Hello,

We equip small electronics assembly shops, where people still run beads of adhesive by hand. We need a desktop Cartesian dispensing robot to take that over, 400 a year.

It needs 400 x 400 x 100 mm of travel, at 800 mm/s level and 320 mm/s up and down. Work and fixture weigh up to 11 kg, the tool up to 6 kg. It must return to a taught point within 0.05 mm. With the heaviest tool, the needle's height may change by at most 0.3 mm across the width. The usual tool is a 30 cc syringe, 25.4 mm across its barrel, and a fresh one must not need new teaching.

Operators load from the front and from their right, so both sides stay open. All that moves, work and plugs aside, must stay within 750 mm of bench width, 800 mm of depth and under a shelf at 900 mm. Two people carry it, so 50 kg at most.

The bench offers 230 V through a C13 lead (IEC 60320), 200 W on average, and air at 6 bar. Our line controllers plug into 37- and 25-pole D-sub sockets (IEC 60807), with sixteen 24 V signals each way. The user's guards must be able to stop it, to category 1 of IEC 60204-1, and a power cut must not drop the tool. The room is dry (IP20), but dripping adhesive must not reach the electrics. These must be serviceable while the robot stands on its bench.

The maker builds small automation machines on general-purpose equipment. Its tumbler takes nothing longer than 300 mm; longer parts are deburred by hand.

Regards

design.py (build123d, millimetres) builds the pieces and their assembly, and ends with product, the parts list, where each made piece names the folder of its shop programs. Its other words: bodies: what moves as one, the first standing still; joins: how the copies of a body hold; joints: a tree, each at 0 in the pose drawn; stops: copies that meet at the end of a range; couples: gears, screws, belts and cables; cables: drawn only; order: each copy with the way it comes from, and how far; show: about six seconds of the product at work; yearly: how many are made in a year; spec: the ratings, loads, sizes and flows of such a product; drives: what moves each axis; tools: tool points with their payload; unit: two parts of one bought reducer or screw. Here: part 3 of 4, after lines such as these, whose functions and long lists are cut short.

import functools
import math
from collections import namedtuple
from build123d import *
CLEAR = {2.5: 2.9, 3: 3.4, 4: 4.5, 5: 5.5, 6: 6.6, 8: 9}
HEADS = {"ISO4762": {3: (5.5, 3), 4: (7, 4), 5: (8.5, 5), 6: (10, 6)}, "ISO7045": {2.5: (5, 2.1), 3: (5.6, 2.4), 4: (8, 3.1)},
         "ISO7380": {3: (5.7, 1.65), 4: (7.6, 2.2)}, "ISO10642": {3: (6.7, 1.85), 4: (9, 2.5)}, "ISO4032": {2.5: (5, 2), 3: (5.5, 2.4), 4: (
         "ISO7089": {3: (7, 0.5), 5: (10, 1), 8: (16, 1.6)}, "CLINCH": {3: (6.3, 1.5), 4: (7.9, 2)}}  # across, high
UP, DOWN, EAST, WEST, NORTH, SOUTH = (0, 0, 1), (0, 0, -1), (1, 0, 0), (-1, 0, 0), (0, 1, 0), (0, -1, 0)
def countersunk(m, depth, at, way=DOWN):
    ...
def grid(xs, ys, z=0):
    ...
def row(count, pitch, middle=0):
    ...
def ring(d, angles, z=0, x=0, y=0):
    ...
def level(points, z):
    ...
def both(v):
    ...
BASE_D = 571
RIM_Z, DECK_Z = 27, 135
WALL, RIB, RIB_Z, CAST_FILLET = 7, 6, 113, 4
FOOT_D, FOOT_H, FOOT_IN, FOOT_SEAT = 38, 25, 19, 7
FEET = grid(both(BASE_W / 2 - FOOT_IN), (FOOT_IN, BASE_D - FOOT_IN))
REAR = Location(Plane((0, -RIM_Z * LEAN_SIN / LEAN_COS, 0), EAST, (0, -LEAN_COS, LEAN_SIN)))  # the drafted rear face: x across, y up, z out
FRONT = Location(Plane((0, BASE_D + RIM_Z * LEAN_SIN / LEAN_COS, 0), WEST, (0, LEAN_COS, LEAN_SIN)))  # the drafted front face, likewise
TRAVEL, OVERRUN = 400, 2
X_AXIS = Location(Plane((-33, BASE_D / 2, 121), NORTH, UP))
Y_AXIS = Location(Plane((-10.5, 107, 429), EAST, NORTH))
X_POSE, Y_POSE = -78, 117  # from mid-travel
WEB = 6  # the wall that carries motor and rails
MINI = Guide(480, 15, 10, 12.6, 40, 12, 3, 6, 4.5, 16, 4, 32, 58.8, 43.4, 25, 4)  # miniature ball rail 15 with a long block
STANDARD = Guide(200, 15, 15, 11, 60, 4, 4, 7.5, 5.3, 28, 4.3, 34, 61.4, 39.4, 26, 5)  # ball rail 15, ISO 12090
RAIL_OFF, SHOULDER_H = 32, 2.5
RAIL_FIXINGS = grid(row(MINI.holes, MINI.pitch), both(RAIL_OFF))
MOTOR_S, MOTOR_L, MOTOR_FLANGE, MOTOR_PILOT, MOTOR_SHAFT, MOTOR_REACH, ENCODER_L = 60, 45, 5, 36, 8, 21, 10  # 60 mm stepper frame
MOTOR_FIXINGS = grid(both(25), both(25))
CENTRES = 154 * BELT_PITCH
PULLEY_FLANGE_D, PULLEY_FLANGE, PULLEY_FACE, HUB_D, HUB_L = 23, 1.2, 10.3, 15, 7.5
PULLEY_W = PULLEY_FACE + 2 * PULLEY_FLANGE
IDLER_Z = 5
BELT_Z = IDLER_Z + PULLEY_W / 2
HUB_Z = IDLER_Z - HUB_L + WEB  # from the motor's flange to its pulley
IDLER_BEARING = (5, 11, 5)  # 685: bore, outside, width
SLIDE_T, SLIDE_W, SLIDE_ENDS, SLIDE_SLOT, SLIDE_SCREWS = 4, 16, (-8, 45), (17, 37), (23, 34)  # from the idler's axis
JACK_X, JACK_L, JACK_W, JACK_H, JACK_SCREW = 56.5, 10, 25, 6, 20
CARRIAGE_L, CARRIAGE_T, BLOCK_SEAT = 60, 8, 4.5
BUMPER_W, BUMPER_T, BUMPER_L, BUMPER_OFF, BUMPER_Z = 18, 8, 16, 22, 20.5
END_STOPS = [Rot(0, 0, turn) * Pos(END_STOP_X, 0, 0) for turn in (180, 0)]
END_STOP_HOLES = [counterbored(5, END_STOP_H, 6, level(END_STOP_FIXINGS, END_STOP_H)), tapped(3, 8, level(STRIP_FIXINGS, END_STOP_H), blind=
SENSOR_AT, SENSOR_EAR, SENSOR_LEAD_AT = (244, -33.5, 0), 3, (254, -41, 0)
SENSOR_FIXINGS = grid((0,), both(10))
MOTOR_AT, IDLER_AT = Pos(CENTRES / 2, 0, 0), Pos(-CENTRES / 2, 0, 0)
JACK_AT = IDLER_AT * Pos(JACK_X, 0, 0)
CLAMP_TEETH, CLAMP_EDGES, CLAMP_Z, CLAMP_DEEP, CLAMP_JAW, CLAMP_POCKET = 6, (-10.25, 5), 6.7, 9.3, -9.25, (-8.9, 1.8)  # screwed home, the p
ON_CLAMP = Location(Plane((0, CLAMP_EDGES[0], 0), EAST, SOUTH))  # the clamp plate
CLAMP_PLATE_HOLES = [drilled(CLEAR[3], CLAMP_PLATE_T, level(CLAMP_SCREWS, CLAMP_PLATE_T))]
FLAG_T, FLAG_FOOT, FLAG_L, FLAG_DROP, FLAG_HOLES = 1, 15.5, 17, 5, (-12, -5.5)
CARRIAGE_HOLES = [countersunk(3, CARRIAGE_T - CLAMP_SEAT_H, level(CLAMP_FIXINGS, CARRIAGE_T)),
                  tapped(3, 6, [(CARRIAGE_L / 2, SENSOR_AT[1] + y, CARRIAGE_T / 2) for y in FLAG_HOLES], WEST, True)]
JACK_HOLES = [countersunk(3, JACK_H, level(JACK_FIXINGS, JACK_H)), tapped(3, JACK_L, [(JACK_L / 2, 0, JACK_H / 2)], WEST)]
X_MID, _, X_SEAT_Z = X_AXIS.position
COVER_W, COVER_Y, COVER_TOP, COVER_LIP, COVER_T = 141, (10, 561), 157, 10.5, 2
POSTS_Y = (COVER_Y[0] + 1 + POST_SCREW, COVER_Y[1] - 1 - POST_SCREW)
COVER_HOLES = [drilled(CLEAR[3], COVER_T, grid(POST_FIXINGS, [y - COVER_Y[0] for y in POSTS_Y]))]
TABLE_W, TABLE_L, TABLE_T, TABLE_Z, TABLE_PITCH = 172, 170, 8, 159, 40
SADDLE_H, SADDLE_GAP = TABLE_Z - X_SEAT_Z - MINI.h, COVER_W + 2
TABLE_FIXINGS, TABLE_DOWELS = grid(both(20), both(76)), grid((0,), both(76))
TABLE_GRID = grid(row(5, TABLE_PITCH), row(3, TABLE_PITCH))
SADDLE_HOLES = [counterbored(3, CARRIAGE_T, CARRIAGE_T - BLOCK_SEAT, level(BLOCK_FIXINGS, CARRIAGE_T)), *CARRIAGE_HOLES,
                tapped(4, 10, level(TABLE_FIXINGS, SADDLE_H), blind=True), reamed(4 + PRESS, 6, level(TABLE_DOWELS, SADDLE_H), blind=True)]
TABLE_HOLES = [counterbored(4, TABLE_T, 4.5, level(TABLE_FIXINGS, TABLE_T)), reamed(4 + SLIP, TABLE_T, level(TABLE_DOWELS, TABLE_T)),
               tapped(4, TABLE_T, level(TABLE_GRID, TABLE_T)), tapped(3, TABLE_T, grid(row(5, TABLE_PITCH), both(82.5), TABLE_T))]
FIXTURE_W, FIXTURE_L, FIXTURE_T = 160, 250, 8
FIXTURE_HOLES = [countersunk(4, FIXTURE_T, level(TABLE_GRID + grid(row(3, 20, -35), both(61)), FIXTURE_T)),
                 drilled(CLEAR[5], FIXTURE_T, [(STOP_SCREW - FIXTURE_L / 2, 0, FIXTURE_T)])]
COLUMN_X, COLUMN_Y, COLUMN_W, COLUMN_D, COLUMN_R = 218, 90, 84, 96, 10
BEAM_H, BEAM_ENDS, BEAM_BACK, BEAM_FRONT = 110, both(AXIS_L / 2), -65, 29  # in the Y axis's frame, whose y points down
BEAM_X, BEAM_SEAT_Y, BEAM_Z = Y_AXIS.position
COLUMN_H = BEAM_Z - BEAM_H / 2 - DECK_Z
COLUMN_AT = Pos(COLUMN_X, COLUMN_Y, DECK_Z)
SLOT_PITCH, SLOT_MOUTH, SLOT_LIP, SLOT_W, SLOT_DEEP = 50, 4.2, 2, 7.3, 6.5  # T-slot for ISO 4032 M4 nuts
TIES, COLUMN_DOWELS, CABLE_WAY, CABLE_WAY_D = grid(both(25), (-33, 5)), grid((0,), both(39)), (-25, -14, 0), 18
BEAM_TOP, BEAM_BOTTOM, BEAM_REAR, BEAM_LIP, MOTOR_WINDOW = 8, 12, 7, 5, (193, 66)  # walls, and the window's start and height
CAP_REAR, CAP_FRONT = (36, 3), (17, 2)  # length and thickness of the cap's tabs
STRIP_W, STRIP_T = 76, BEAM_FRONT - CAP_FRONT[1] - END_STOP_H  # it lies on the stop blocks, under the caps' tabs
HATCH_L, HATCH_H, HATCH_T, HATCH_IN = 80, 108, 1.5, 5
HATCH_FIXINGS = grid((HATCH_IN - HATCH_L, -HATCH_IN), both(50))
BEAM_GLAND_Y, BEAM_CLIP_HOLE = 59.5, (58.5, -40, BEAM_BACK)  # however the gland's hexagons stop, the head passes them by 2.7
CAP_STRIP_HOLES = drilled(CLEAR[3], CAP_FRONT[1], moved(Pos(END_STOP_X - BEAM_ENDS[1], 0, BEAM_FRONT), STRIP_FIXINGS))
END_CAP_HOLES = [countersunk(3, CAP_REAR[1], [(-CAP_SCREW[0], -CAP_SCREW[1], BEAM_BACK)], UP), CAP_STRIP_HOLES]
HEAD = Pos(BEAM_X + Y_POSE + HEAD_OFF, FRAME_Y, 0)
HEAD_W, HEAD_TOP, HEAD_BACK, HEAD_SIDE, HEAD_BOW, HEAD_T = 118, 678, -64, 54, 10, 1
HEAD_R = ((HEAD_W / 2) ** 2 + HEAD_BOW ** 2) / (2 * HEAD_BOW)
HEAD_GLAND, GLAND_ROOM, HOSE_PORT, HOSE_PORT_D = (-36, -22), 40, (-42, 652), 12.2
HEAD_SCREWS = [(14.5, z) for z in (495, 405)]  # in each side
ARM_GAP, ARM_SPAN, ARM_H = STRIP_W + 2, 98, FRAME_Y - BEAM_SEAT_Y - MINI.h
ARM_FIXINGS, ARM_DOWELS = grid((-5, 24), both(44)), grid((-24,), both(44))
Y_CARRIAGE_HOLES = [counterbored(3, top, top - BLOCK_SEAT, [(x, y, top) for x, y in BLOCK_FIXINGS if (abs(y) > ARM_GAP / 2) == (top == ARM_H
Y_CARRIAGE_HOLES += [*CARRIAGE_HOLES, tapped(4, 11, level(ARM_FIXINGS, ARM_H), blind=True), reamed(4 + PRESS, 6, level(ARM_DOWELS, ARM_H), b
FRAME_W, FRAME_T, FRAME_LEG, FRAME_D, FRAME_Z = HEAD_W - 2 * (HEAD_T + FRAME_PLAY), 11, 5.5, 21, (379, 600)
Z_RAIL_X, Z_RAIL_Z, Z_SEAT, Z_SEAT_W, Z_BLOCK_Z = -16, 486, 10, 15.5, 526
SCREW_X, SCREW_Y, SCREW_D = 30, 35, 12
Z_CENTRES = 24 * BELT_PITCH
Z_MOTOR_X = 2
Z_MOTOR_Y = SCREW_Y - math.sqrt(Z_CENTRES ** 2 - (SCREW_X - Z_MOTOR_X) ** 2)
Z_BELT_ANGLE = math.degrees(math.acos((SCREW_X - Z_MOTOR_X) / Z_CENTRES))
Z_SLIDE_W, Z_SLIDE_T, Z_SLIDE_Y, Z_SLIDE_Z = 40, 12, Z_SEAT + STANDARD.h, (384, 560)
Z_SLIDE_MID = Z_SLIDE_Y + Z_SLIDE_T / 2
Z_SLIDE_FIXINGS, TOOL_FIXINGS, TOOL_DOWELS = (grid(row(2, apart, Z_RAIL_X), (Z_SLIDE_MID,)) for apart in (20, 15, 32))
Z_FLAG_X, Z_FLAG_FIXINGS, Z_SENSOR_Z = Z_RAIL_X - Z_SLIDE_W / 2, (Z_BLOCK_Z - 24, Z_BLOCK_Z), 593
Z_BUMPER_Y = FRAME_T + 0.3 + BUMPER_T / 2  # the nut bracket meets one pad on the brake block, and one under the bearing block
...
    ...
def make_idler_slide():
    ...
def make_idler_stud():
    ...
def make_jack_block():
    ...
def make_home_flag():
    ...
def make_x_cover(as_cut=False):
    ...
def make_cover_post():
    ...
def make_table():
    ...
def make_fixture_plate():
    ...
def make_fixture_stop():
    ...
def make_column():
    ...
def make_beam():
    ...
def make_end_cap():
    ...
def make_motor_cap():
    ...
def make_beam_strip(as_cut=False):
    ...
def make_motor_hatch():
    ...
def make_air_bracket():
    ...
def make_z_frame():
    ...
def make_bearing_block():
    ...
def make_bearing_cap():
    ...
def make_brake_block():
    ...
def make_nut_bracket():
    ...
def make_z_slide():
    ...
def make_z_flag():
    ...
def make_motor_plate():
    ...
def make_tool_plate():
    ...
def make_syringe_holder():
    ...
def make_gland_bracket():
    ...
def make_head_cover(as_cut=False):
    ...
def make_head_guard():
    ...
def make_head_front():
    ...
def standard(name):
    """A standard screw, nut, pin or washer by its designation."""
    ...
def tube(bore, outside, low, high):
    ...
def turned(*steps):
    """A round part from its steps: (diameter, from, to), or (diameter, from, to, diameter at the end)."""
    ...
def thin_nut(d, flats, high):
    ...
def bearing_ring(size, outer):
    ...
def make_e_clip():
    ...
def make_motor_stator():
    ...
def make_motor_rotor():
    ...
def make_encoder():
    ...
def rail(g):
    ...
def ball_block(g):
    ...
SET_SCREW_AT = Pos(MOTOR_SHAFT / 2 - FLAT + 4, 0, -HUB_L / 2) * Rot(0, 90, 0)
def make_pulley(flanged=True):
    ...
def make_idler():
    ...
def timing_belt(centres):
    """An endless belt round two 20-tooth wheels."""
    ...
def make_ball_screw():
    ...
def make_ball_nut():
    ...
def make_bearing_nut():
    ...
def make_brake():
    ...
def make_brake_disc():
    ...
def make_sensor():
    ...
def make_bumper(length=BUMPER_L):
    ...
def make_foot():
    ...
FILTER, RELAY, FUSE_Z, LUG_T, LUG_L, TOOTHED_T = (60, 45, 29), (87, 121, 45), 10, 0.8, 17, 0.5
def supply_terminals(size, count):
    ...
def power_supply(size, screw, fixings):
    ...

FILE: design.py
def make_line_filter():
    with BuildPart() as can:
        with BuildSketch():
            RectangleRounded(*FILTER[:2], 4)
        extrude(amount=FILTER[2])
        with BuildSketch():
            SlotOverall(86, 20)
            spots(CLEAR[4], FILTER_FIXINGS)
        extrude(amount=1)
    return can.part


def make_filter_terminals():
    with BuildPart() as bushing:
        block(both(19), (FILTER[1] / 2, FILTER[1] / 2 + 3), (12, 24))
        for x in both(12):
            block(row(2, 6.3, x), (FILTER[1] / 2, FILTER[1] / 2 + 10), row(2, 0.8, 18))
    return bushing.part


def make_fuse_holder():
    with BuildPart() as holder:
        block(both(5), both(14), (0, 3))
        for y in both(8):
            block(both(3.2), (0.75 * y, 1.375 * y), (3, FUSE_Z + 1.4))  # clip with its end stop
            block(both(1.4), (y, 2.5 * y), (5, 5.8))  # solder tag
        with Locations(Pos(0, 0, FUSE_Z) * Rot(90, 0, 0)):
            Cylinder(2.6, 20, mode=CUT)
        rod(3.2, 0, 3, mode=CUT)
    return holder.part


def make_fuse():
    return turned((5.2, -10, -5), (4.8, -5, 5), (5.2, 5, 10))


def make_relay():
    """It lies on its side, with its front toward the rear panel."""
    with BuildPart() as relay:
        Box(*RELAY, align=STANDING)
        block(both(6), both(RELAY_FIXINGS[1][1] + 6), (0, 3))
        rod(CLEAR[4], 0, 3, RELAY_FIXINGS, CUT)
        for side in both(1):  # terminal steps
            block((side * 30, side * RELAY[0]), (-RELAY[1], 20 - RELAY[1] / 2), (0, RELAY[2]), CUT)
    return relay.part


def make_toothed_washer():
    with BuildPart() as washer:
        with BuildSketch():
            Circle(4)
            Circle(2.15, mode=CUT)
            with PolarLocations(4, 8):
                Rectangle(1.8, 1.2, mode=CUT)
        extrude(amount=TOOTHED_T)
    return washer.part


def make_lug():
    with BuildPart() as lug:
        rod(8, 0, LUG_T)
        block((0, LUG_L), both(2), (0, LUG_T))
        block((7, LUG_L), both(2), (0, 4))
        rod(4.3, 0, LUG_T, mode=CUT)
    return lug.part


def make_thermal_pad():
    with BuildPart() as pad:
        Box(SINK_W - 2, DRIVER[1] + 2, PAD_T, align=STANDING)
        rod(HEADS["ISO7089"][3][0] + 0.4, 0, PAD_T, DRIVER_FIXINGS, CUT)
    return pad.part


FAN_FLANGE, FAN_HUB = 4, 31


def make_fan_frame():
    with BuildPart() as frame:
        with BuildSketch(Plane.XY, Plane.XY.offset(FAN_T - FAN_FLANGE)):
            RectangleRounded(FAN_S, FAN_S, 4)
            spots(4.3, grid(both(25), both(25)))
        extrude(amount=FAN_FLANGE)
        rod(FAN_S - 0.4, 0, FAN_T)
        rod(FAN_S - 3, 0, FAN_T, mode=CUT)
        rod(FAN_HUB, 0, 3)
        with PolarLocations(22, 3, 90):
            Box(14.5, 3.8, 3, align=STANDING)
    return frame.part


def make_fan_rotor():
    with BuildPart() as rotor:
        rod(FAN_HUB, 3.1, FAN_T - 0.5)
        with Locations(*[Rot(0, 0, 360 / 7 * k) * Pos(19.5, 0, 14) * Rot(55, 0, 0) for k in range(7)]):
            Box(14, 20, 1)
    return rotor.part


INLET_T, INLET_DEEP = 3, 24
INLET_PINS = [(-2, -7, 0), (-2, 7, 0), (2, 0, 0)]  # live, neutral, earth


def make_inlet():
    with BuildPart() as inlet:
        with BuildSketch():
            add(outline([(-12, -15, 3), (0, -29, 5), (12, -15, 3), (12, 15, 3), (0, 29, 5), (-12, 15, 3)]))
        extrude(amount=INLET_T)
        with BuildSketch():
            RectangleRounded(INLET_CUT[0] - 0.4, INLET_CUT[1] - 0.4, 2.3)
        extrude(amount=-16)
        extrude(Plane.XY.offset(INLET_T) * outline([(-8.3, -12.3), (3.3, -12.3), (8.3, -7.3), (8.3, 7.3), (3.3, 12.3), (-8.3, 12.3)]), amount=-16.5, mode=CUT)
        for x, y, _ in INLET_PINS:
            block(row(2, 4, x), row(2, 2, y), (-14, 1))
            block(row(2, 4.8, x), row(2, 0.8, y), (-INLET_DEEP, -14))
        cut_holes(INLET_HOLES)
    return inlet.part


INLET_HOLES = countersunk(3, INLET_T, level(INLET_FIXINGS, INLET_T))
ROCKER_TABS = grid(both(4), both(5), -22)


def make_rocker_switch():
    w, h = (side / 2 - 0.1 for side in ROCKER_CUT)
    with BuildPart() as switch:
        with BuildSketch():
            RectangleRounded(2 * w + 3, 2 * h + 3, 1)
        extrude(amount=2)
        with BuildSketch():
            RectangleRounded(2 * w, 2 * h, 0.6)
        extrude(amount=-14)
        extrude(Plane.YZ * outline([(-10, 2), (10, 2), (10, 6), (0, 3.5), (-10, 3)]), amount=w - 2, both=True)
        for side in both(1):  # spring arms with their barbs
            block(both(4), (side * (h - 2.2), side * (h - 1)), (-11, -PANEL_T), CUT)
            extrude(Plane.YZ * outline([(side * (h - 0.5), -PANEL_T - 0.05), (side * (h + 0.6), -PANEL_T - 0.05), (side * (h - 0.5), -9)]), amount=3, both=True)
        for x, y, z in ROCKER_TABS:
            block(row(2, 4.8, x), row(2, 0.8, y), (z, -14))
    return switch.part


DSUB_T, DSUB_DEEP, JACK_POST = 0.8, 8, (5, 6)


def d_outline(pins, less):
    half, high = (DSUB[pins] - 8) / 2 - less, 4.2 - less
    return outline([(1.4 - half, -high, 2 - less), (half - 1.4, -high, 2 - less), (half, high, 2 - less), (-half, high, 2 - less)])


def dsub_shell(pins):
    with BuildPart() as shell:
        with BuildSketch():
            RectangleRounded(DSUB[pins] + 6, 12.6, 1)
            spots(3.1, grid(both(DSUB[pins] / 2), (0,)))
        extrude(amount=DSUB_T)
        extrude(d_outline(pins, 0), amount=6.8)
        extrude(d_outline(pins, -0.8), amount=-4)
        extrude(d_outline(pins, 0.6), amount=7, both=True, mode=CUT)
    return shell.part


def dsub_insert(pins):
    with BuildPart() as insert:
        extrude(Plane.XY.offset(-DSUB_DEEP) * d_outline(pins, 0.6), amount=DSUB_DEEP + 6.8)
        rod(1.2, 3, 7, grid(row((pins + 1) // 2, 2.77), (1.42,)) + grid(row(pins // 2, 2.77), (-1.42,)), CUT)
    return insert.part


def make_jack_post():
    with BuildPart() as post:
        hexagon(4.75, 0, JACK_POST[0])
        rod(3, -JACK_POST[1], 0)
        rod(2.8, 1, JACK_POST[0], mode=CUT)
    return post.part


INTERLOCK_T, INTERLOCK_DEEP = 2, 14


def make_interlock_shell():
    with BuildPart() as shell:
        with BuildSketch():
            RectangleRounded(INTERLOCK_S, INTERLOCK_S, 2)
            spots(CLEAR[2.5], INTERLOCK_FIXINGS)
        extrude(amount=INTERLOCK_T)
        rod(INTERLOCK_D, -10, 5)
        rod(INTERLOCK_D - 2, -10, 5, mode=CUT)
    return shell.part


def make_interlock_insert():
    with BuildPart() as insert:
        rod(INTERLOCK_D - 2, -INTERLOCK_DEEP, 4)
        rod(1.8, -2, 4, ring(8, (45, 135, 225, 315)), CUT)
    return insert.part


STOP_DEEP, BUTTON_DEEP = 47, {START_D: 30, KEY_D: 20, LAMP_D: 18}


def make_stop_head():
    with BuildPart() as head:
        add(turned((20, 11, 20), (40, 20, 39)))
        fillet(head.edges().sort_by(Axis.Z)[-1], 9)
    return head.part


def make_stop_contacts():
    with BuildPart() as contacts:
        block(both(15), both(15), (-STOP_DEEP, -14))
        rod(STOP_BUTTON_D, -20, -14, mode=CUT)
    return contacts.part


def push_button(d):
    return turned((d, -BUTTON_DEEP[d], 0), (d + 3, 0, 2), (0.75 * d, 2, 3.5))


def make_spacer():
    return thin_nut(3, 5.5, DISPLAY_GAP)


GLAND_IN = 8


def make_gland():
    spiral = (34, GLAND_H - 12)
    with BuildPart() as gland:
        rod(GLAND_THREAD, -GLAND_IN, 0)
        hexagon(GLAND_AF, 0, 5)
        rod(GLAND_THREAD + 3, 5, 8)
        hexagon(GLAND_AF, 8, 28)
        add(turned((GLAND_CORNERS, -GLAND_IN, 26), (GLAND_CORNERS, 26, spiral[0], 29), (29, spiral[0], GLAND_H, 21)), mode=Mode.INTERSECT)
        add(turned((GLAND_AF - 0.2, 28, spiral[0], 29), (29, spiral[0], GLAND_H, 21)))
        for z in row(6, (spiral[1] - spiral[0]) / 6, sum(spiral) / 2):  # turns of the bend guard
            with BuildSketch(Plane(Pos(0, 0, z) * Rot(0, 8, 0))):
                Circle(20)
                Circle(12.5 - (z - spiral[0]) / 17, mode=CUT)
            extrude(amount=1.5, both=True, mode=CUT)
        rod(LOOP_D + 0.4, -GLAND_IN, GLAND_H, mode=CUT)
        add(turned((LOOP_D + 0.4, spiral[1], GLAND_H, 17.5)), mode=CUT)
    return gland.part


# ---------------------------------------------------------------- air set and syringe
G18, G18_PITCH, PORT_DEEP, ELBOW_OUT, ELBOW_LEG, TUBE_D = 9.7, 0.907, 7, 14, 24, 8  # G1/8, ISO 228
BOWL_D, BOWL_Z, AIR_NUT_H = 33, (-114, -46), 7
BOWL_THREAD, ELEMENT_THREAD, KNOB_THREAD = (BOWL_D - 4, -46, -51), (8, -51, -59), (8, AIR_T + AIR_NUT_H, 22)  # diameter, from, to
AIR_PORTS = [Pos(side * AIR_BODY / 2, 0, AIR_PORT_Z) * Rot(0, side * 90, 0) for side in both(1)]


def make_regulator():
    with BuildPart() as body:
        with BuildSketch():
            RectangleRounded(AIR_BODY, AIR_BODY, 3)
        extrude(amount=BOWL_Z[1])
        with Locations(*grid(both(AIR_BODY / 2), both(AIR_BODY / 2), -20)):  # waist between bonnet and body
            Box(8, 8, 8, mode=CUT)
        rod(AIR_NECK, 0, AIR_T + AIR_NUT_H)
        for d, *span in (BOWL_THREAD, ELEMENT_THREAD, KNOB_THREAD):
            rod(d, *sorted(span))
        block(both(14), (-AIR_BODY / 2 - 8, 0), (-40, -12))  # square gauge
        block(both(11.5), (-AIR_BODY / 2 - 8, -AIR_BODY / 2 - 7), (-37.5, -14.5), CUT)
        with Locations(*AIR_PORTS):
            Cylinder(G18 / 2, PORT_DEEP, align=HANGING, mode=CUT)
            Cylinder(2.5, AIR_BODY, align=HANGING, mode=CUT)
    return body.part


def make_regulator_knob():
    low = AIR_T + AIR_NUT_H
    with BuildPart() as knob:
        add(turned((AIR_NECK - 0.5, low, low + 26, 24)))
        fillet(knob.edges().sort_by(Axis.Z)[-1], 1.5)
        with PolarLocations(AIR_NECK / 2 + 0.6, 12):
            with Locations((0, 0, low + 5)):
                Cylinder(3, 26, align=STANDING, mode=CUT)
        rod(15, low + 25, low + 26, mode=CUT)
        rod(KNOB_THREAD[0], low, KNOB_THREAD[2] + 2, mode=CUT)
    return knob.part


def make_regulator_nut():
    with BuildPart() as nut:
        with BuildSketch():
            Circle(20)
            Circle(AIR_NECK / 2, mode=CUT)
            with PolarLocations(22, 12):
                Circle(3.5, mode=CUT)
        extrude(amount=AIR_NUT_H)
    return nut.part


def make_bowl():
    with BuildPart() as bowl:
        rod(BOWL_D, *BOWL_Z)
        fillet(bowl.edges().sort_by(Axis.Z)[0], 10)
        offset(amount=-2, openings=bowl.faces().sort_by(Axis.Z)[-1])
        rod(10, BOWL_Z[0], BOWL_Z[0] + 6)
        rod(6, BOWL_Z[0], BOWL_Z[0] + 6, mode=CUT)
    return bowl.part


def make_filter_element():
    d, top, tip = ELEMENT_THREAD
    with BuildPart() as element:
        add(turned((22, BOWL_Z[0] + 14, top - 17), (28, top - 17, top)))
        rod(d, tip - 2, top, mode=CUT)
    return element.part


def make_elbow():
    """It screws in along -z; its tube leaves along +x."""
    with BuildPart() as elbow:
        rod(G18, 1 - PORT_DEEP, 0)
        hexagon(12, 0, 4)
        rod(10.5, 4, ELBOW_OUT)
        with Locations((0, 0, ELBOW_OUT)):
            Sphere(5.9)
        with Locations(Pos(0, 0, ELBOW_OUT) * Rot(0, 90, 0)):
            Cylinder(5.6, ELBOW_LEG - 3, align=STANDING)
            with Locations((0, 0, ELBOW_LEG - 3)):
                Cylinder(6.2, 3, align=STANDING)
            Cylinder(TUBE_D / 2 + 0.05, ELBOW_LEG, align=STANDING, mode=CUT)
        rod(5, -PORT_DEEP, ELBOW_OUT, mode=CUT)
    return elbow.part


BULKHEAD = (12, 8, 21)  # thread, its length, and the height outside


def make_bulkhead():
    thread, inside, outside = BULKHEAD
    with BuildPart() as bulkhead:
        add(turned((thread, -inside, 0), (28, 0, outside)))
        fillet(bulkhead.edges().sort_by(Axis.Z)[-1], 6)
        rod(4.2, -inside, outside, mode=CUT)
    return bulkhead.part


def make_hose_plug():
    with BuildPart() as plug:
        add(turned((25, -26, -20), (25, -20, 0, 17)))
        fillet(plug.edges().group_by(Axis.Z)[0] + plug.edges().group_by(Axis.Z)[-1], 2)
        rod(8, -26, -14, mode=CUT)
        rod(4, -14, -10, mode=CUT)
        rod(7, -10, 0, mode=CUT)  # takes the hose
    return plug.part


VALVE_W, VALVE_H, VALVE_COIL, VALVE_TUBE = 15, 20, (-25, -4), 4
VALVE_PORTS = [(31, 0, z) for z in (15, 5)]  # inlet and outlet; it vents through its end


def make_valve():
    end = VALVE_PORTS[0][0]
    with BuildPart() as valve:
        block((VALVE_COIL[1], end - 6), both(VALVE_W / 2), (0, VALVE_H))
        block(VALVE_COIL, both(VALVE_W / 2), (1, VALVE_H - 1))
        with Locations(*[Pos(*at) * Rot(0, 90, 0) for at in VALVE_PORTS]):
            Cylinder(4.4, 6, align=HANGING)
            Cylinder(VALVE_TUBE / 2 + 0.05, 12, align=HANGING, mode=CUT)
        rod(3.2, 0, VALVE_H, VALVE_FIXINGS, CUT)
    return valve.part

def make_syringe():
    with BuildPart() as barrel:
        add(turned((LUER_D, 0, SYRINGE_CONE[0]), (LUER_D, *SYRINGE_CONE, SYRINGE_D), (SYRINGE_D, SYRINGE_CONE[1], SYRINGE_L)))
        with BuildSketch(Plane.XY.offset(SYRINGE_L)):
            SlotOverall(45, 30)
        extrude(amount=-2)
        add(turned((2, 0, 9), (2, 9, 17, SYRINGE_D - 3), (SYRINGE_D - 3, 17, SYRINGE_L)), mode=CUT)
    return barrel.part


def make_needle():
    with BuildPart() as needle:
        add(turned((1.3, 0, 25.4), (4, 25.4, NEEDLE_L, 7.5)))
        rod(0.8, 0, NEEDLE_L, mode=CUT)
    return needle.part


ADAPTER_H = 18


def make_syringe_adapter():
    with BuildPart() as adapter:
        with BuildSketch():
            SlotOverall(48, 30)
        extrude(amount=6)
        add(turned((SYRINGE_D - 3, -10, 0), (9, 6, ADAPTER_H)))
        rod(2.5, -10, ADAPTER_H, mode=CUT)
    return adapter.part


# ================================================================ places
FLIP = Rot(180, 0, 0)


def on(frame, points, z=None, turn=Location()):
    return [frame * Pos(x, y, at if z is None else z) * turn for x, y, at in points]


def seats(frame, *patterns):
    """Where the heads of the screws in these holes come to lie."""
    return [frame * at for holes in patterns for at in mouths(holes, -holes.sink)]


def upright(point, way):
    return Location(Plane(point, z_dir=way))


AXES = (X_AXIS, Y_AXIS)
SADDLE, Y_CARRIAGE = CARRIAGES = (X_AXIS * Pos(X_POSE, 0, MINI.h), Y_AXIS * Pos(Y_POSE, 0, MINI.h))
ON_CARRIAGE = Location(Plane((CARRIAGE_L / 2, SENSOR_AT[1], 0), NORTH, EAST))  # the home flag
CLAMPS = [slide * Pos(0, 0, CLAMP_Z - MINI.h) for slide in CARRIAGES]
STOP_BLOCKS = [axis * stop for axis in AXES for stop in END_STOPS]
RUNNERS = (Location(), Pos(0, BASE_D, 0) * Rot(0, 0, 180))
POSTS = [Pos(X_MID, y, DECK_Z) * Rot(0, 0, turn) for y, turn in zip(POSTS_Y, (0, 180))]
TABLE = SADDLE * Pos(0, 0, SADDLE_H)
FIXTURE = TABLE * Pos(0, 0, TABLE_T)
X_COVER = Pos(X_MID, COVER_Y[0], COVER_TOP)
STRIP = Y_AXIS * Pos(0, 0, BEAM_FRONT - CAP_FRONT[1] - STRIP_T)
HATCH = Y_AXIS * Pos(BEAM_ENDS[1], 0, BEAM_BACK - HATCH_T)
END_CAP, MOTOR_CAP = Y_AXIS * Pos(BEAM_ENDS[0], 0, 0) * Rot(0, 0, 180), Y_AXIS * Pos(BEAM_ENDS[1], 0, 0)
Z_SCREW = HEAD * Pos(SCREW_X, SCREW_Y, 0)
Z_TURN = Rot(0, 0, Z_BELT_ANGLE)
BEARING_BLOCK, BRAKE = HEAD * Pos(0, 0, FRAME_Z[1]), Z_SCREW * Pos(0, 0, FOOT_Z[0]) * FLIP * Rot(0, 0, 60)
Z_FLAG = HEAD * Location(Plane.YZ.offset(Z_FLAG_X - FLAG_T))
TOOL_PLATE = HEAD * Pos(0, 0, Z_SLIDE_Z[0] - TOOL_T)
SYRINGE = HEAD * Pos(0, SYRINGE_Y, NEEDLE_Z + NEEDLE_L)
THUMB_SCREW = TOOL_PLATE * upright((0, SYRINGE_Y + SYRINGE_D / 2 + THUMB_L, THUMB_Z), NORTH)
VALVE = HEAD * VALVE_AT
HOSE_BULKHEAD, HOSE_PLUG = HEAD * upright((HEAD_W / 2, *HOSE_PORT), EAST), HEAD * Pos(147, HOSE_PORT[0], 606) * Rot(0, -14, 0)
MOTORS = [axis * MOTOR_AT * Pos(0, 0, -WEB) for axis in AXES] + [HEAD * Pos(Z_MOTOR_X, Z_MOTOR_Y, TOP_Z)]
ROTORS = [*MOTORS[:2], MOTORS[2] * Z_TURN]
PULLEYS = [rotor * Pos(0, 0, HUB_Z + HUB_L) for rotor in ROTORS] + [Z_SCREW * Z_TURN * Pos(0, 0, Z_BELT_Z + PULLEY_W / 2) * FLIP]
IDLERS = [axis * IDLER_AT * Pos(0, 0, IDLER_Z) for axis in AXES]
IDLER_BEARINGS = [idler * Pos(0, 0, z) for idler in IDLERS for z in (0, PULLEY_W - IDLER_BEARING[2])]
TOP_BEARINGS = [Z_SCREW * Pos(0, 0, CAP_Z - k * TOP_BEARING[2]) for k in (2, 1)]
FOOT_BEARING_AT = Z_SCREW * Pos(0, 0, FOOT_Z[1] - FOOT_BEARING[2])
SENSORS = [axis * Pos(*SENSOR_AT) for axis in AXES] + [HEAD * Z_SENSOR]
BUMPERS = [stop * Location(Plane((0, y, BUMPER_Z), NORTH, WEST)) for stop in STOP_BLOCKS for y in both(BUMPER_OFF)] + [HEAD * Pos(SCREW_X, Z_BUMPER_Y, FOOT_Z[1])]
LONG_BUMPER_L = FRAME_Z[1] - Z_SLIDE_Z[1] - BRACKET_T - OVERRUN
GLANDS = [Pos(COLUMN_X, BEAM_GLAND_Y, BEAM_Z + BEAM_H / 2) * Rot(0, 0, 30), HEAD * Pos(*HEAD_GLAND, GLAND_BRACKET_Z[2])]
ELBOWS = [AIR_AT * AIR_PORTS[0] * Rot(0, 0, 180), AIR_AT * AIR_PORTS[1] * Rot(0, 0, 180)]
MAINS, PANEL_FACE = REAR * Pos(0, 0, -PANEL_T), REAR * Pos(0, 0, PANEL_T)
INLET, ROCKER, FAN = REAR * Pos(*INLET_AT), REAR * Pos(*ROCKER_AT), REAR * Pos(*FAN_AT) * Rot(0, 180, 0)
EARTH_STUD, INTERLOCK = MAINS * Pos(*EARTH_AT) * FLIP, PANEL_FACE * Pos(*INTERLOCK_AT)
# the earth stud has three nuts, each on a toothed washer: the first holds the stud, the second the inlet's lug, the third the three bonding lugs
NUT_H = TOOTHED_T + HEADS["ISO4032"][4][1]
STUD_WASHERS = on(EARTH_STUD, [(0, 0, z) for z in (0, NUT_H + LUG_T, 2 * NUT_H + 4 * LUG_T)])
CHASSIS_WASHERS = [*on(FLOOR, TRAY_EARTHS, turn=Rot(0, 0, 180)), X_AXIS * Pos(*BASE_EARTH_AT[:2], RIB_Z - X_SEAT_Z) * FLIP * Rot(0, 0, -90),  # tray, supplies, base
                   REAR * Pos(*SCREEN_AT, -TRAY_T) * FLIP * Rot(0, 0, 180)]  # and rear panel; the coat of base and panel is masked there
LUGS = [EARTH_STUD * Pos(0, 0, NUT_H) * Rot(0, 0, -90), *[EARTH_STUD * Pos(0, 0, 2 * NUT_H + (k + 1) * LUG_T) * Rot(0, 0, -45 * k) for k in range(3)],
        *[at * Pos(0, 0, TOOTHED_T) for at in CHASSIS_WASHERS]]
POD_FACE, CONSOLE = FRONT * Pos(0, 0, POD_D), FRONT * SLOPE
SOCKETS = [(pins, PANEL_FACE * Pos(x, y)) for pins, x, y in REAR_SOCKETS] + [(pins, POD_FACE * Pos(x, y)) for pins, x, y in POD_SOCKETS]
STOP_BUTTON, START, DISPLAY = (CONSOLE * Pos(*at) for at in (STOP_BUTTON_AT, START_AT, DISPLAY_AT))
KEY_PLACES, LAMP_PLACES = on(CONSOLE, KEYS, DISPLAY_T), on(CONSOLE, LAMPS)
BEHIND_CONSOLE = Pos(0, 0, -POD_WALL)
PANEL_BOARD_AT = DISPLAY * BEHIND_CONSOLE * Pos(0, 0, -DISPLAY_GAP - BOARD_T)
PADS = [FLOOR * SINK_AT * Pos(0, y, SINK_H) for y in DRIVERS_Y[::-1]]
DRIVERS = [pad * Pos(0, 0, PAD_GAP) for pad in PADS]
SLOT_SCREWS = [COLUMN_BACK * Location(Plane((x, 0, AIR_SCREW_Z), UP, SOUTH)) for x in both(SLOT_PITCH / 2)]

FASTENERS = {}  # use: (designation, places)
for name, axis, slide, clamp, pose, holes in zip("xy", AXES, CARRIAGES, CLAMPS, (X_POSE, Y_POSE), (SADDLE_HOLES[:1], Y_CARRIAGE_HOLES[:2])):
    for rail_name, y in zip(("second rail", "master rail"), both(RAIL_OFF)):
        hidden = [at for at in RAIL_FIXINGS if at[1] == y and abs(at[0] - pose) < CARRIAGE_L / 2 + MINI.head]
        FASTENERS |= {
            f"{name} {rail_name}": ("ISO4762 M3x10", on(axis, [at for at in RAIL_FIXINGS if at[1] == y and at not in hidden], MINI.rail_h - MINI.sink)),
            f"{name} {rail_name}, under the block": ("ISO4762 M3x10", on(axis, hidden, MINI.rail_h - MINI.sink))}
    FASTENERS |= {
        f"{name} blocks": ("ISO4762 M3x8", seats(slide, *holes)),
        f"{name} clamp": ("ISO10642 M3x10", seats(slide, CARRIAGE_HOLES[0])),
        f"{name} clamp plate": ("ISO7380 M3x8", seats(clamp * ON_CLAMP, *CLAMP_PLATE_HOLES)),
        f"{name} stops": ("ISO4762 M5x25", [at for stop in END_STOPS for at in seats(axis * stop, END_STOP_HOLES[0])]),
        f"{name} flag": ("ISO7045 M3x6", on(slide * ON_CARRIAGE, grid(FLAG_HOLES, (CARRIAGE_T / 2,)), FLAG_T)),
        f"{name} idler": ("ISO7380 M4x10", on(axis * IDLER_AT, grid(SLIDE_SCREWS, (0,)), SLIDE_T)),
        f"{name} jack block": ("ISO10642 M3x12", seats(axis * JACK_AT, JACK_HOLES[0])),
        f"{name} jack": (f"ISO4762 M3x{JACK_SCREW}", [axis * IDLER_AT * upright((SLIDE_ENDS[1] + JACK_SCREW, 0, JACK_H / 2), EAST)])}
for k, name in enumerate("xyz"):
    FASTENERS |= {
        f"{name} motor": ("ISO4762 M4x10", on(MOTORS[k], MOTOR_FIXINGS, -MOTOR_FLANGE, FLIP)),
        f"{name} pulley": ("ISO4026 M3x4", [PULLEYS[k] * SET_SCREW_AT]),
        f"{name} sensor": ("ISO7045 M3x8", on(SENSORS[k], SENSOR_FIXINGS, SENSOR_EAR))}
FASTENERS |= {
    "x cover": ("ISO7045 M3x30", seats(X_COVER, *COVER_HOLES)),
    "table dowels": ("ISO2338 4x10", on(TABLE, TABLE_DOWELS, -6)),
    "table": ("ISO4762 M4x12", seats(TABLE, TABLE_HOLES[0])),
    "fixture": ("ISO10642 M4x16", on(FIXTURE, [at for at in TABLE_GRID if abs(at[0]) == 2 * TABLE_PITCH or not any(at)], FIXTURE_T)),
    "fixture stop washer": ("ISO7089 M5", seats(FIXTURE, FIXTURE_HOLES[1])),
    "fixture stop": ("ISO4762 M5x16", on(FIXTURE, FIXTURE_HOLES[1].at, FIXTURE_T + HEADS["ISO7089"][5][1])),
    "column dowels": ("ISO2338 6x12", on(COLUMN_AT, COLUMN_DOWELS, -6)),
    "beam dowels": ("ISO2338 6x12", on(COLUMN_AT, COLUMN_DOWELS, COLUMN_H - 8)),
    "tie rods": ("ROD M8x275", on(COLUMN_AT, TIES, COLUMN_H + BEAM_BOTTOM)),
    "tie washers": ("ISO7089 M8", seats(Location(), BASE_HOLES[4])),
    "tie nuts": ("ISO4032 M8", [at * Pos(0, 0, HEADS["ISO7089"][8][1]) for at in seats(Location(), BASE_HOLES[4])]),
    "end cap": ("ISO10642 M3x6", seats(END_CAP, END_CAP_HOLES[0])),
    "strip": ("ISO7045 M3x10", seats(END_CAP, CAP_STRIP_HOLES) + seats(MOTOR_CAP, CAP_STRIP_HOLES)),
    "hatch": ("ISO7045 M3x10", on(HATCH, HATCH_FIXINGS, 0, FLIP)),
    "head dowels": ("ISO2338 4x10", on(Y_CARRIAGE, ARM_DOWELS, ARM_H - 6)),
    "head": ("ISO4762 M4x16", seats(HEAD, FRAME_HOLES[0])),
    "z rail": ("ISO4762 M4x16", [HEAD * upright((x, y + STANDARD.rail_h - STANDARD.sink, z), NORTH) for x, y, z in Z_RAIL_FIXINGS if abs(z - Z_BLOCK_Z) > STANDARD.long / 2]),
    "z rail, under the block": ("ISO4762 M4x16", [HEAD * upright((x, y + STANDARD.rail_h - STANDARD.sink, z), NORTH) for x, y, z in Z_RAIL_FIXINGS if abs(z - Z_BLOCK_Z) < STANDARD.long / 2]),
    "z slide": ("ISO4762 M4x12", seats(HEAD, Z_SLIDE_HOLES[0])),
    "z flag": ("ISO7045 M3x6", on(Z_FLAG, grid((Z_SLIDE_MID,), Z_FLAG_FIXINGS), 0, FLIP)),
    "brake block": ("ISO4762 M4x16", seats(HEAD, FRAME_HOLES[1])),
    "brake": ("ISO4762 M3x35", on(BRAKE, BRAKE_FIXINGS, BRAKE_L)),
    "ball nut": ("ISO7380 M4x20", on(Z_SCREW, NUT_FIXINGS, Z_SLIDE_Z[1] - NUT_FLANGE, FLIP)),
    "nut bracket": ("ISO4762 M4x20", on(HEAD, Z_SLIDE_FIXINGS, Z_SLIDE_Z[1] + BRACKET_T)),
    "bearing block dowels": ("ISO2338 4x10", on(BEARING_BLOCK, TOP_DOWELS, -6)),
    "bearing block": ("ISO4762 M4x25", seats(BEARING_BLOCK, TOP_HOLES[0])),
    "bearing cap": ("ISO4762 M3x10", on(Z_SCREW, BEARING_CAP_FIXINGS, CAP_Z + BEARING_CAP_T)),
    "motor plate": ("ISO4762 M4x12", on(HEAD, PLATE_FIXINGS, TOP_Z + PLATE_T)),
    "screw pulley": ("ISO4026 M3x4", [PULLEYS[3] * SET_SCREW_AT]),
    "gland bracket": ("ISO7045 M4x8", [HEAD * upright((x, -GLAND_BRACKET_T, z), SOUTH) for x, _, z in GLAND_BRACKET_FIXINGS]),
    "head cover, left": ("ISO7045 M4x6", [HEAD * upright((-HEAD_W / 2, *at), WEST) for at in HEAD_SCREWS]),
    "head cover, right": ("ISO7045 M4x6", [HEAD * upright((HEAD_W / 2, *at), EAST) for at in HEAD_SCREWS]),
    "head guard": ("ISO7045 M3x8", seats(HEAD, *GUARD_HOLES)),
    "valve": ("ISO4762 M3x25", on(VALVE, VALVE_FIXINGS, VALVE_H)),
    "tool plate": ("ISO4762 M5x16", seats(TOOL_PLATE, TOOL_HOLES[0])),
    "tool plate dowels": ("ISO2338 3x10", on(HEAD, TOOL_DOWELS, Z_SLIDE_Z[0] + 6, FLIP)),
    "holder": ("ISO4762 M4x16", seats(TOOL_PLATE, HOLDER_HOLES[0])),
    "holder dowels": ("ISO2338 3x10", on(TOOL_PLATE, HOLDER_DOWELS, -6)),
    "slot nuts": ("ISO4032 M4", [at * Pos(0, 0, -SLOT_LIP) * FLIP for at in SLOT_SCREWS]),
    "air bracket": ("ISO7045 M4x8", [at * Pos(0, 0, AIR_T) for at in SLOT_SCREWS]),
    "rear panel": ("ISO7045 M4x8", on(PANEL_FACE, PANEL_FIXINGS)),
    "tab stud": ("STUD M3x10", on(PANEL_FACE, MAINS_FIXINGS[:1], 0, FLIP)),
    "tab nut": ("ISO4032 M3", on(MAINS, MAINS_FIXINGS[:1], -TRAY_T, FLIP)),
    "mains plate stud": ("STUD M3x6", on(PANEL_FACE, MAINS_FIXINGS[1:2], 0, FLIP)),
    "mains plate, inside": ("ISO4032 M3", on(MAINS, MAINS_FIXINGS[1:2], 0, FLIP)),
    "mains plate nuts": ("CLINCH M3", on(MAINS, MAINS_HOLES[0].at, 0, FLIP)),
    "mains plate, outside": ("ISO7045 M3x6", on(PANEL_FACE, MAINS_FIXINGS[2:])),
    "inlet": ("ISO10642 M3x8", seats(INLET, INLET_HOLES)),
    "earth stud": ("ISO7045 M4x20", [REAR * Pos(*EARTH_AT)]),
    **{use: ("ISO4032 M4", [at * Pos(0, 0, TOOTHED_T)]) for use, at in zip(("earth nut", "earth lock nut", "bonding nut"), STUD_WASHERS)},
    "base earth": ("ISO7045 M4x8", [LUGS[6] * Pos(0, 0, LUG_T)]),
    "screen stud": ("ISO7045 M4x10", [PANEL_FACE * Pos(*SCREEN_AT)]),
    "screen nut": ("ISO4032 M4", [LUGS[7] * Pos(0, 0, LUG_T)]),
    "fan": ("ISO7045 M4x10", on(PANEL_FACE * Pos(*FAN_AT), FAN_FIXINGS)),
    "fan nuts": ("ISO4032 M4", on(REAR * Pos(*FAN_AT), FAN_FIXINGS, -FAN_FLANGE, FLIP)),
    "interlock": ("ISO7045 M2.5x6", on(INTERLOCK, INTERLOCK_FIXINGS, INTERLOCK_T)),
    "interlock nuts": ("ISO4032 M2.5", on(INTERLOCK, INTERLOCK_FIXINGS, -PANEL_T, FLIP)),
    "rear sockets": ("ISO4032 M3", on(REAR, lock_screws(REAR_SOCKETS, 0), turn=FLIP)),
    "pod": ("ISO7045 M4x10", on(FRONT, POD_FIXINGS, POD_WALL)),
    "pod sockets": ("ISO4032 M3", on(POD_FACE, lock_screws(POD_SOCKETS, -POD_WALL), turn=FLIP)),
    "display": ("ISO7045 M3x10", on(DISPLAY, DISPLAY_FIXINGS, DISPLAY_T)),
    "panel board": ("ISO7045 M3x6", on(PANEL_BOARD_AT, DISPLAY_FIXINGS, 0, FLIP)),
    "standoffs": (f"STANDOFF M3x{STANDOFF_H}", on(Location(), STANDOFFS)),
    "boards": ("ISO7045 M3x6", on(Location(), STANDOFFS, TRAY_Z + STANDOFF_H + BOARD_T)),
    "tray nuts": ("CLINCH M4", on(Location(), TRAY_HOLES[0].at, TRAY_Z, FLIP)),
    "fuse holder nuts": ("CLINCH M3", on(Location(), TRAY_HOLES[1].at, TRAY_Z, FLIP)),
    "driver washers": ("ISO7089 M3", [at for pad in PADS for at in on(pad, DRIVER_FIXINGS)]),
    "heat sink": ("ISO7045 M4x8", seats(FLOOR * SINK_AT, SINK_HOLES[0])),
    "drivers": ("ISO7045 M3x8", [at for driver in DRIVERS for at in on(driver, DRIVER_FIXINGS, BOARD_T)]),
    "drive supply": ("ISO7045 M4x5", seats(Location(), TRAY_CUT_HOLES[0])),
    "logic supply": ("ISO7045 M3x4", seats(Location(), TRAY_CUT_HOLES[1])),
    "filter": ("ISO7045 M4x6", on(FLOOR * FILTER_AT, FILTER_FIXINGS, 1)),
    "relay": ("ISO7045 M4x8", on(FLOOR * RELAY_AT, RELAY_FIXINGS, 3)),
    "fuse holders": ("ISO7045 M3x8", [FLOOR * at * Pos(0, 0, 3) for at in FUSES_AT]),
    "tray earths": ("ISO7045 M4x6", [lug * Pos(0, 0, LUG_T) for lug in LUGS[4:6]]),
    "runners": ("ISO7045 M4x10", [at for runner in RUNNERS for at in seats(runner, RUNNER_HOLES[1])]),
    "feet": ("ISO4762 M6x20", on(Location(), FEET, FOOT_H - FOOT_SEAT, FLIP))}
KINDS = {"ISO4762": "Cap screw", "ISO7045": "Pan screw", "ISO7380": "Button screw", "ISO10642": "Countersunk screw", "ISO4026": "Set screw", "ISO4032": "Nut", "ISO2338": "Dowel", "STANDOFF": "Standoff",
         "ISO7089": "Washer", "ROD": "Tie rod", "CLINCH": "Clinch nut", "STUD": "Clinch stud"}


def piece_name(designation):
    family, size = designation.split()
    return f"{KINDS[family]} {size}"


def every(designation):
    return [at for kind, places in FASTENERS.values() if kind == designation for at in places]


def fasteners(*uses):
    """The names of the copies that serve these uses."""
    names, counts = [], {}
    for use, (kind, places) in FASTENERS.items():
        first = counts.get(kind, 0) + 1
        counts[kind] = first + len(places) - 1
        if use in uses:
            names += copies(piece_name(kind), first, counts[kind])
    return names


def copies(piece, first, last=None):
    return [f"{piece}-{k}" for k in range(first, (last or first) + 1)]


if __name__ == "__main__":
    mini_rail, mini_block, long_belt, gland = rail(MINI), ball_block(MINI), timing_belt(CENTRES), make_gland()
    stator, rotor, encoder, pulley, idler = make_motor_stator(), make_motor_rotor(), make_encoder(), make_pulley(), make_idler()
    assembly = Compound(children=[
        Location() * make_base(),  # Base-1
        Location() * make_tray(),  # Tray-1
        *[at * make_tray_runner() for at in RUNNERS],  # Tray runner
        *[at * make_foot() for at in on(Location(), FEET, FOOT_H)],  # Foot
        REAR * make_rear_panel(),  # Rear panel-1
        MAINS * make_mains_plate(),  # Mains plate-1
        FRONT * make_pod(),  # Pod-1
        CONSOLE * make_display_plate(),  # Display plate-1
        COLUMN_AT * make_column(),  # Column-1
        Y_AXIS * make_beam(),  # Beam-1
        END_CAP * make_end_cap(),  # End cap-1
        MOTOR_CAP * make_motor_cap(),  # Motor cap-1
        STRIP * make_beam_strip(),  # Beam strip-1
        HATCH * make_motor_hatch(),  # Motor hatch-1
        *[axis * Pos(0, y, 0) * mini_rail for axis in AXES for y in both(RAIL_OFF)],  # Rail
        *[slide * Pos(0, y, -MINI.h) * mini_block for slide in CARRIAGES for y in both(RAIL_OFF)],  # Ball block
        *[at * stator for at in MOTORS],  # Motor stator
        *[at * rotor for at in ROTORS],  # Motor rotor
        *[at * encoder for at in MOTORS],  # Encoder
        *[at * pulley for at in PULLEYS[:3]],  # Pulley
        PULLEYS[3] * make_pulley(flanged=False),  # Plain pulley-1
        *[at * idler for at in IDLERS],  # Idler
        *[at * bearing_ring(IDLER_BEARING, False) for at in IDLER_BEARINGS],  # Idler inner ring
        *[at * bearing_ring(IDLER_BEARING, True) for at in IDLER_BEARINGS],  # Idler outer ring
        *[at * tube(5.1, 6.8, IDLER_BEARING[2], PULLEY_W - IDLER_BEARING[2]) for at in IDLERS],  # Idler spacer
        *[at * Pos(0, 0, PULLEY_W + 0.05) * make_e_clip() for at in IDLERS],  # Idler clip
        *[axis * IDLER_AT * make_idler_stud() for axis in AXES],  # Idler stud
        *[axis * IDLER_AT * make_idler_slide() for axis in AXES],  # Idler slide
        *[axis * JACK_AT * make_jack_block() for axis in AXES],  # Jack block
        *[axis * Pos(0, 0, BELT_Z) * long_belt for axis in AXES],  # Axis belt
        *[at * make_belt_clamp() for at in CLAMPS],  # Belt clamp
        *[at * ON_CLAMP * make_clamp_plate() for at in CLAMPS],  # Clamp plate
        *[slide * ON_CARRIAGE * make_home_flag() for slide in CARRIAGES],  # Home flag
        *[at * make_sensor() for at in SENSORS],  # Home sensor
        *[at * make_stop_block() for at in STOP_BLOCKS],  # Stop block
        *[at * make_bumper() for at in BUMPERS],  # Bumper
        BEARING_BLOCK * Pos(SCREW_X, Z_BUMPER_Y, -LONG_BUMPER_L) * make_bumper(LONG_BUMPER_L),  # Long bumper-1
        SADDLE * make_saddle(),  # Saddle-1
        *[at * make_cover_post() for at in POSTS],  # Cover post
        X_COVER * make_x_cover(),  # X cover-1
        TABLE * make_table(),  # Table-1
        FIXTURE * make_fixture_plate(),  # Fixture plate-1
        FIXTURE * Pos(-FIXTURE_L / 2, 0, 0) * make_fixture_stop(),  # Fixture stop-1

        Y_CARRIAGE * make_y_carriage(),  # Y carriage-1
        HEAD * make_z_frame(),  # Z frame-1
        HEAD * Z_GUIDE * rail(STANDARD),  # Z rail-1
        HEAD * Z_GUIDE * Pos(Z_BLOCK_Z - Z_RAIL_Z, 0, 0) * ball_block(STANDARD),  # Z ball block-1
        HEAD * make_z_slide(),  # Z slide-1
        Z_FLAG * make_z_flag(),  # Z flag-1
        HEAD * Pos(0, 0, Z_SLIDE_Z[1]) * make_nut_bracket(),  # Nut bracket-1
        Z_SCREW * Z_TURN * make_ball_screw(),  # Ball screw-1
        Z_SCREW * Pos(0, 0, Z_SLIDE_Z[1]) * make_ball_nut(),  # Ball nut-1
        BEARING_BLOCK * make_bearing_block(),  # Bearing block-1
        *[at * bearing_ring(TOP_BEARING, False) for at in TOP_BEARINGS],  # Top inner ring
        *[at * bearing_ring(TOP_BEARING, True) for at in TOP_BEARINGS],  # Top outer ring
        Z_SCREW * Pos(0, 0, CAP_Z) * make_bearing_cap(),  # Bearing cap-1
        Z_SCREW * Pos(0, 0, CAP_Z) * make_bearing_nut(),  # Bearing nut-1
        HEAD * Pos(0, 0, FOOT_Z[0]) * make_brake_block(),  # Brake block-1
        FOOT_BEARING_AT * bearing_ring(FOOT_BEARING, False),  # Foot inner ring-1
        FOOT_BEARING_AT * bearing_ring(FOOT_BEARING, True),  # Foot outer ring-1
        BRAKE * make_brake(),  # Brake-1
        Z_SCREW * Z_TURN * Pos(0, 0, FOOT_Z[0]) * FLIP * make_brake_disc(),  # Brake disc-1
        HEAD * Pos(0, 0, TOP_Z) * make_motor_plate(),  # Motor plate-1
        HEAD * Pos((SCREW_X + Z_MOTOR_X) / 2, (SCREW_Y + Z_MOTOR_Y) / 2, Z_BELT_Z) * Z_TURN * timing_belt(Z_CENTRES),  # Z belt-1
        HEAD * make_gland_bracket(),  # Gland bracket-1
        *[at * gland for at in GLANDS],  # Cable gland
        GLANDS[1] * Pos(0, 0, -GLAND_BRACKET_T) * thin_nut(GLAND_THREAD, 30, 3.5),  # Gland nut-1
        HEAD * make_head_cover(),  # Head cover-1
        HEAD * Pos(0, HEAD_SIDE + HEAD_BOW - HEAD_R, 0) * make_head_front(),  # Head front-1
        HEAD * make_head_guard(),  # Head guard-1
        VALVE * make_valve(),  # Dispense valve-1
        HOSE_BULKHEAD * make_bulkhead(),  # Hose bulkhead-1
        HOSE_BULKHEAD * Pos(0, 0, -HEAD_T) * thin_nut(BULKHEAD[0], 15, 2.8),  # Bulkhead nut-1
        HOSE_PLUG * make_hose_plug(),  # Hose plug-1
        TOOL_PLATE * make_tool_plate(),  # Tool plate-1
        TOOL_PLATE * make_syringe_holder(),  # Syringe holder-1
        THUMB_SCREW * turned((4, -THUMB_L, 0), (8, 0, 6), (16, 6, 9.5)),  # Thumb screw-1
        SYRINGE * make_syringe(),  # Syringe-1
        SYRINGE * Pos(0, 0, -NEEDLE_L) * make_needle(),  # Needle-1
        SYRINGE * Pos(0, 0, SYRINGE_L) * make_syringe_adapter(),  # Syringe adapter-1
        COLUMN_BACK * make_air_bracket(),  # Air bracket-1
        AIR_AT * make_regulator(),  # Regulator-1
        AIR_AT * make_regulator_knob(),  # Regulator knob-1
        AIR_AT * Pos(0, 0, AIR_T) * make_regulator_nut(),  # Regulator nut-1
        AIR_AT * make_bowl(),  # Filter bowl-1
        AIR_AT * make_filter_element(),  # Filter element-1
        AIR_AT * Pos(0, 0, BOWL_Z[0]) * turned((7, -13, -7), (13, -7, 0), (6, 0, 5)),  # Filter drain-1
        *[at * make_elbow() for at in ELBOWS],  # Air elbow
        INLET * make_inlet(),  # Mains inlet-1
        ROCKER * make_rocker_switch(),  # Mains switch-1
        *[at * make_lug() for at in LUGS],  # Earth lug
        *[at * make_toothed_washer() for at in STUD_WASHERS + CHASSIS_WASHERS],  # Toothed washer
        FAN * make_fan_frame(),  # Fan frame-1
        FAN * make_fan_rotor(),  # Fan rotor-1
        INTERLOCK * make_interlock_shell(),  # Interlock socket-1
        INTERLOCK * make_interlock_insert(),  # Interlock insert-1
        *[at * dsub_shell(pins) for pins, at in SOCKETS if pins == 37],  # Socket 37
        *[at * dsub_insert(pins) for pins, at in SOCKETS if pins == 37],  # Socket insert 37
        *[at * dsub_shell(pins) for pins, at in SOCKETS if pins == 25],  # Socket 25
        *[at * dsub_insert(pins) for pins, at in SOCKETS if pins == 25],  # Socket insert 25
        *[at * dsub_shell(pins) for pins, at in SOCKETS if pins == 9],  # Socket 9
        *[at * dsub_insert(pins) for pins, at in SOCKETS if pins == 9],  # Socket insert 9
        *[at * Pos(x, 0, DSUB_T) * make_jack_post() for pins, at in SOCKETS for x in both(DSUB[pins] / 2)],  # Jack post
        STOP_BUTTON * turned((STOP_BUTTON_D, -20, 0), (29.5, 0, 11)),  # Stop button-1
        STOP_BUTTON * make_stop_head(),  # Stop button head-1
        STOP_BUTTON * BEHIND_CONSOLE * thin_nut(STOP_BUTTON_D, 26, 5),  # Stop button nut-1
        STOP_BUTTON * make_stop_contacts(),  # Stop button contacts-1
        START * push_button(START_D),  # Start button-1
        START * BEHIND_CONSOLE * thin_nut(START_D, 22, 3),  # Start button nut-1
        *[at * push_button(KEY_D) for at in KEY_PLACES],  # Select button
        *[at * thin_nut(KEY_D, 14, 3) for at in on(CONSOLE, KEYS, -POD_WALL)],  # Select button nut
        *[at * push_button(LAMP_D) for at in LAMP_PLACES],  # Lamp
        *[at * thin_nut(LAMP_D, 10, 2) for at in on(CONSOLE, LAMPS, -POD_WALL)],  # Lamp nut
        *[at * make_spacer() for at in on(DISPLAY, DISPLAY_FIXINGS, -POD_WALL)],  # Board spacer
        PANEL_BOARD_AT * make_panel_board(),  # Panel board-1
        CONTROLLER_AT * make_controller_board(),  # Controller board-1
        IO_AT * make_io_board(),  # IO board-1
        FLOOR * SINK_AT * make_heat_sink(),  # Heat sink-1
        *[at * make_thermal_pad() for at in PADS],  # Thermal pad
        *[at * make_driver_board() for at in DRIVERS],  # Driver board
        FLOOR * DRIVE_SUPPLY_AT * power_supply(DRIVE_SUPPLY, 4, DRIVE_SUPPLY_FIXINGS),  # Drive supply-1
        FLOOR * DRIVE_SUPPLY_AT * supply_terminals(DRIVE_SUPPLY, 9),  # Drive supply terminals-1
        FLOOR * LOGIC_SUPPLY_AT * power_supply(LOGIC_SUPPLY, 3, LOGIC_SUPPLY_FIXINGS),  # Logic supply-1
        FLOOR * LOGIC_SUPPLY_AT * supply_terminals(LOGIC_SUPPLY, 5),  # Logic supply terminals-1
        FLOOR * FILTER_AT * make_line_filter(),  # Line filter-1
        *[FLOOR * FILTER_AT * Rot(0, 0, turn) * make_filter_terminals() for turn in (0, 180)],  # Filter terminals
        *[FLOOR * at * make_fuse_holder() for at in FUSES_AT],  # Fuse holder
        FLOOR * FUSES_AT[0] * upright((0, 0, FUSE_Z), NORTH) * make_fuse(),  # Fuse-1
        FLOOR * FUSES_AT[1] * upright((0, 0, FUSE_Z), NORTH) * make_fuse(),  # Drive fuse-1
        FLOOR * RELAY_AT * make_relay(),  # Safety relay-1
        *[at * standard("CLINCH M3") for at in every("CLINCH M3")],  # Clinch nut M3
        *[at * standard("CLINCH M4") for at in every("CLINCH M4")],  # Clinch nut M4
        *[at * standard("ISO10642 M3x6") for at in every("ISO10642 M3x6")],  # Countersunk screw M3x6
        *[at * standard("ISO10642 M3x8") for at in every("ISO10642 M3x8")],  # Countersunk screw M3x8
        *[at * standard("ISO10642 M3x10") for at in every("ISO10642 M3x10")],  # Countersunk screw M3x10
        *[at * standard("ISO10642 M3x12") for at in every("ISO10642 M3x12")],  # Countersunk screw M3x12
        *[at * standard("ISO10642 M4x16") for at in every("ISO10642 M4x16")],  # Countersunk screw M4x16
        *[at * standard("ISO2338 3x10") for at in every("ISO2338 3x10")],  # Dowel 3x10
        *[at * standard("ISO2338 4x10") for at in every("ISO2338 4x10")],  # Dowel 4x10
        *[at * standard("ISO2338 6x12") for at in every("ISO2338 6x12")],  # Dowel 6x12
        *[at * standard("ISO4026 M3x4") for at in every("ISO4026 M3x4")],  # Set screw M3x4
        *[at * standard("ISO4032 M2.5") for at in every("ISO4032 M2.5")],  # Nut M2.5
        *[at * standard("ISO4032 M3") for at in every("ISO4032 M3")],  # Nut M3
        *[at * standard("ISO4032 M4") for at in every("ISO4032 M4")],  # Nut M4
        *[at * standard("ISO4032 M8") for at in every("ISO4032 M8")],  # Nut M8
        *[at * standard("ISO4762 M3x8") for at in every("ISO4762 M3x8")],  # Cap screw M3x8
        *[at * standard("ISO4762 M3x10") for at in every("ISO4762 M3x10")],  # Cap screw M3x10
        *[at * standard("ISO4762 M3x20") for at in every("ISO4762 M3x20")],  # Cap screw M3x20
        *[at * standard("ISO4762 M3x25") for at in every("ISO4762 M3x25")],  # Cap screw M3x25
        *[at * standard("ISO4762 M3x35") for at in every("ISO4762 M3x35")],  # Cap screw M3x35
        *[at * standard("ISO4762 M4x10") for at in every("ISO4762 M4x10")],  # Cap screw M4x10
        *[at * standard("ISO4762 M4x12") for at in every("ISO4762 M4x12")],  # Cap screw M4x12
        *[at * standard("ISO4762 M4x16") for at in every("ISO4762 M4x16")],  # Cap screw M4x16
        *[at * standard("ISO4762 M4x20") for at in every("ISO4762 M4x20")],  # Cap screw M4x20
        *[at * standard("ISO4762 M4x25") for at in every("ISO4762 M4x25")],  # Cap screw M4x25
        *[at * standard("ISO4762 M5x16") for at in every("ISO4762 M5x16")],  # Cap screw M5x16
        *[at * standard("ISO4762 M5x25") for at in every("ISO4762 M5x25")],  # Cap screw M5x25
        *[at * standard("ISO4762 M6x20") for at in every("ISO4762 M6x20")],  # Cap screw M6x20
        *[at * standard("ISO7045 M2.5x6") for at in every("ISO7045 M2.5x6")],  # Pan screw M2.5x6
        *[at * standard("ISO7045 M3x4") for at in every("ISO7045 M3x4")],  # Pan screw M3x4
        *[at * standard("ISO7045 M3x6") for at in every("ISO7045 M3x6")],  # Pan screw M3x6
        *[at * standard("ISO7045 M3x8") for at in every("ISO7045 M3x8")],  # Pan screw M3x8
        *[at * standard("ISO7045 M3x10") for at in every("ISO7045 M3x10")],  # Pan screw M3x10
        *[at * standard("ISO7045 M3x30") for at in every("ISO7045 M3x30")],  # Pan screw M3x30
        *[at * standard("ISO7045 M4x5") for at in every("ISO7045 M4x5")],  # Pan screw M4x5
        *[at * standard("ISO7045 M4x6") for at in every("ISO7045 M4x6")],  # Pan screw M4x6
        *[at * standard("ISO7045 M4x8") for at in every("ISO7045 M4x8")],  # Pan screw M4x8
        *[at * standard("ISO7045 M4x10") for at in every("ISO7045 M4x10")],  # Pan screw M4x10
        *[at * standard("ISO7045 M4x20") for at in every("ISO7045 M4x20")],  # Pan screw M4x20
        *[at * standard("ISO7089 M3") for at in every("ISO7089 M3")],  # Washer M3
        *[at * standard("ISO7089 M5") for at in every("ISO7089 M5")],  # Washer M5
        *[at * standard("ISO7089 M8") for at in every("ISO7089 M8")],  # Washer M8
        *[at * standard("ISO7380 M3x8") for at in every("ISO7380 M3x8")],  # Button screw M3x8
        *[at * standard("ISO7380 M4x10") for at in every("ISO7380 M4x10")],  # Button screw M4x10
        *[at * standard("ISO7380 M4x20") for at in every("ISO7380 M4x20")],  # Button screw M4x20
        *[at * standard("ROD M8x275") for at in every("ROD M8x275")],  # Tie rod M8x275
        *[at * standard("STANDOFF M3x10") for at in every("STANDOFF M3x10")],  # Standoff M3x10
        *[at * standard("STUD M3x6") for at in every("STUD M3x6")],  # Clinch stud M3x6
        *[at * standard("STUD M3x10") for at in every("STUD M3x10")],  # Clinch stud M3x10
    ])


# ================================================================ product
def made(folder, material, finish, **more):
    return {"folder": folder, "material": material, "finish": finish, **more}
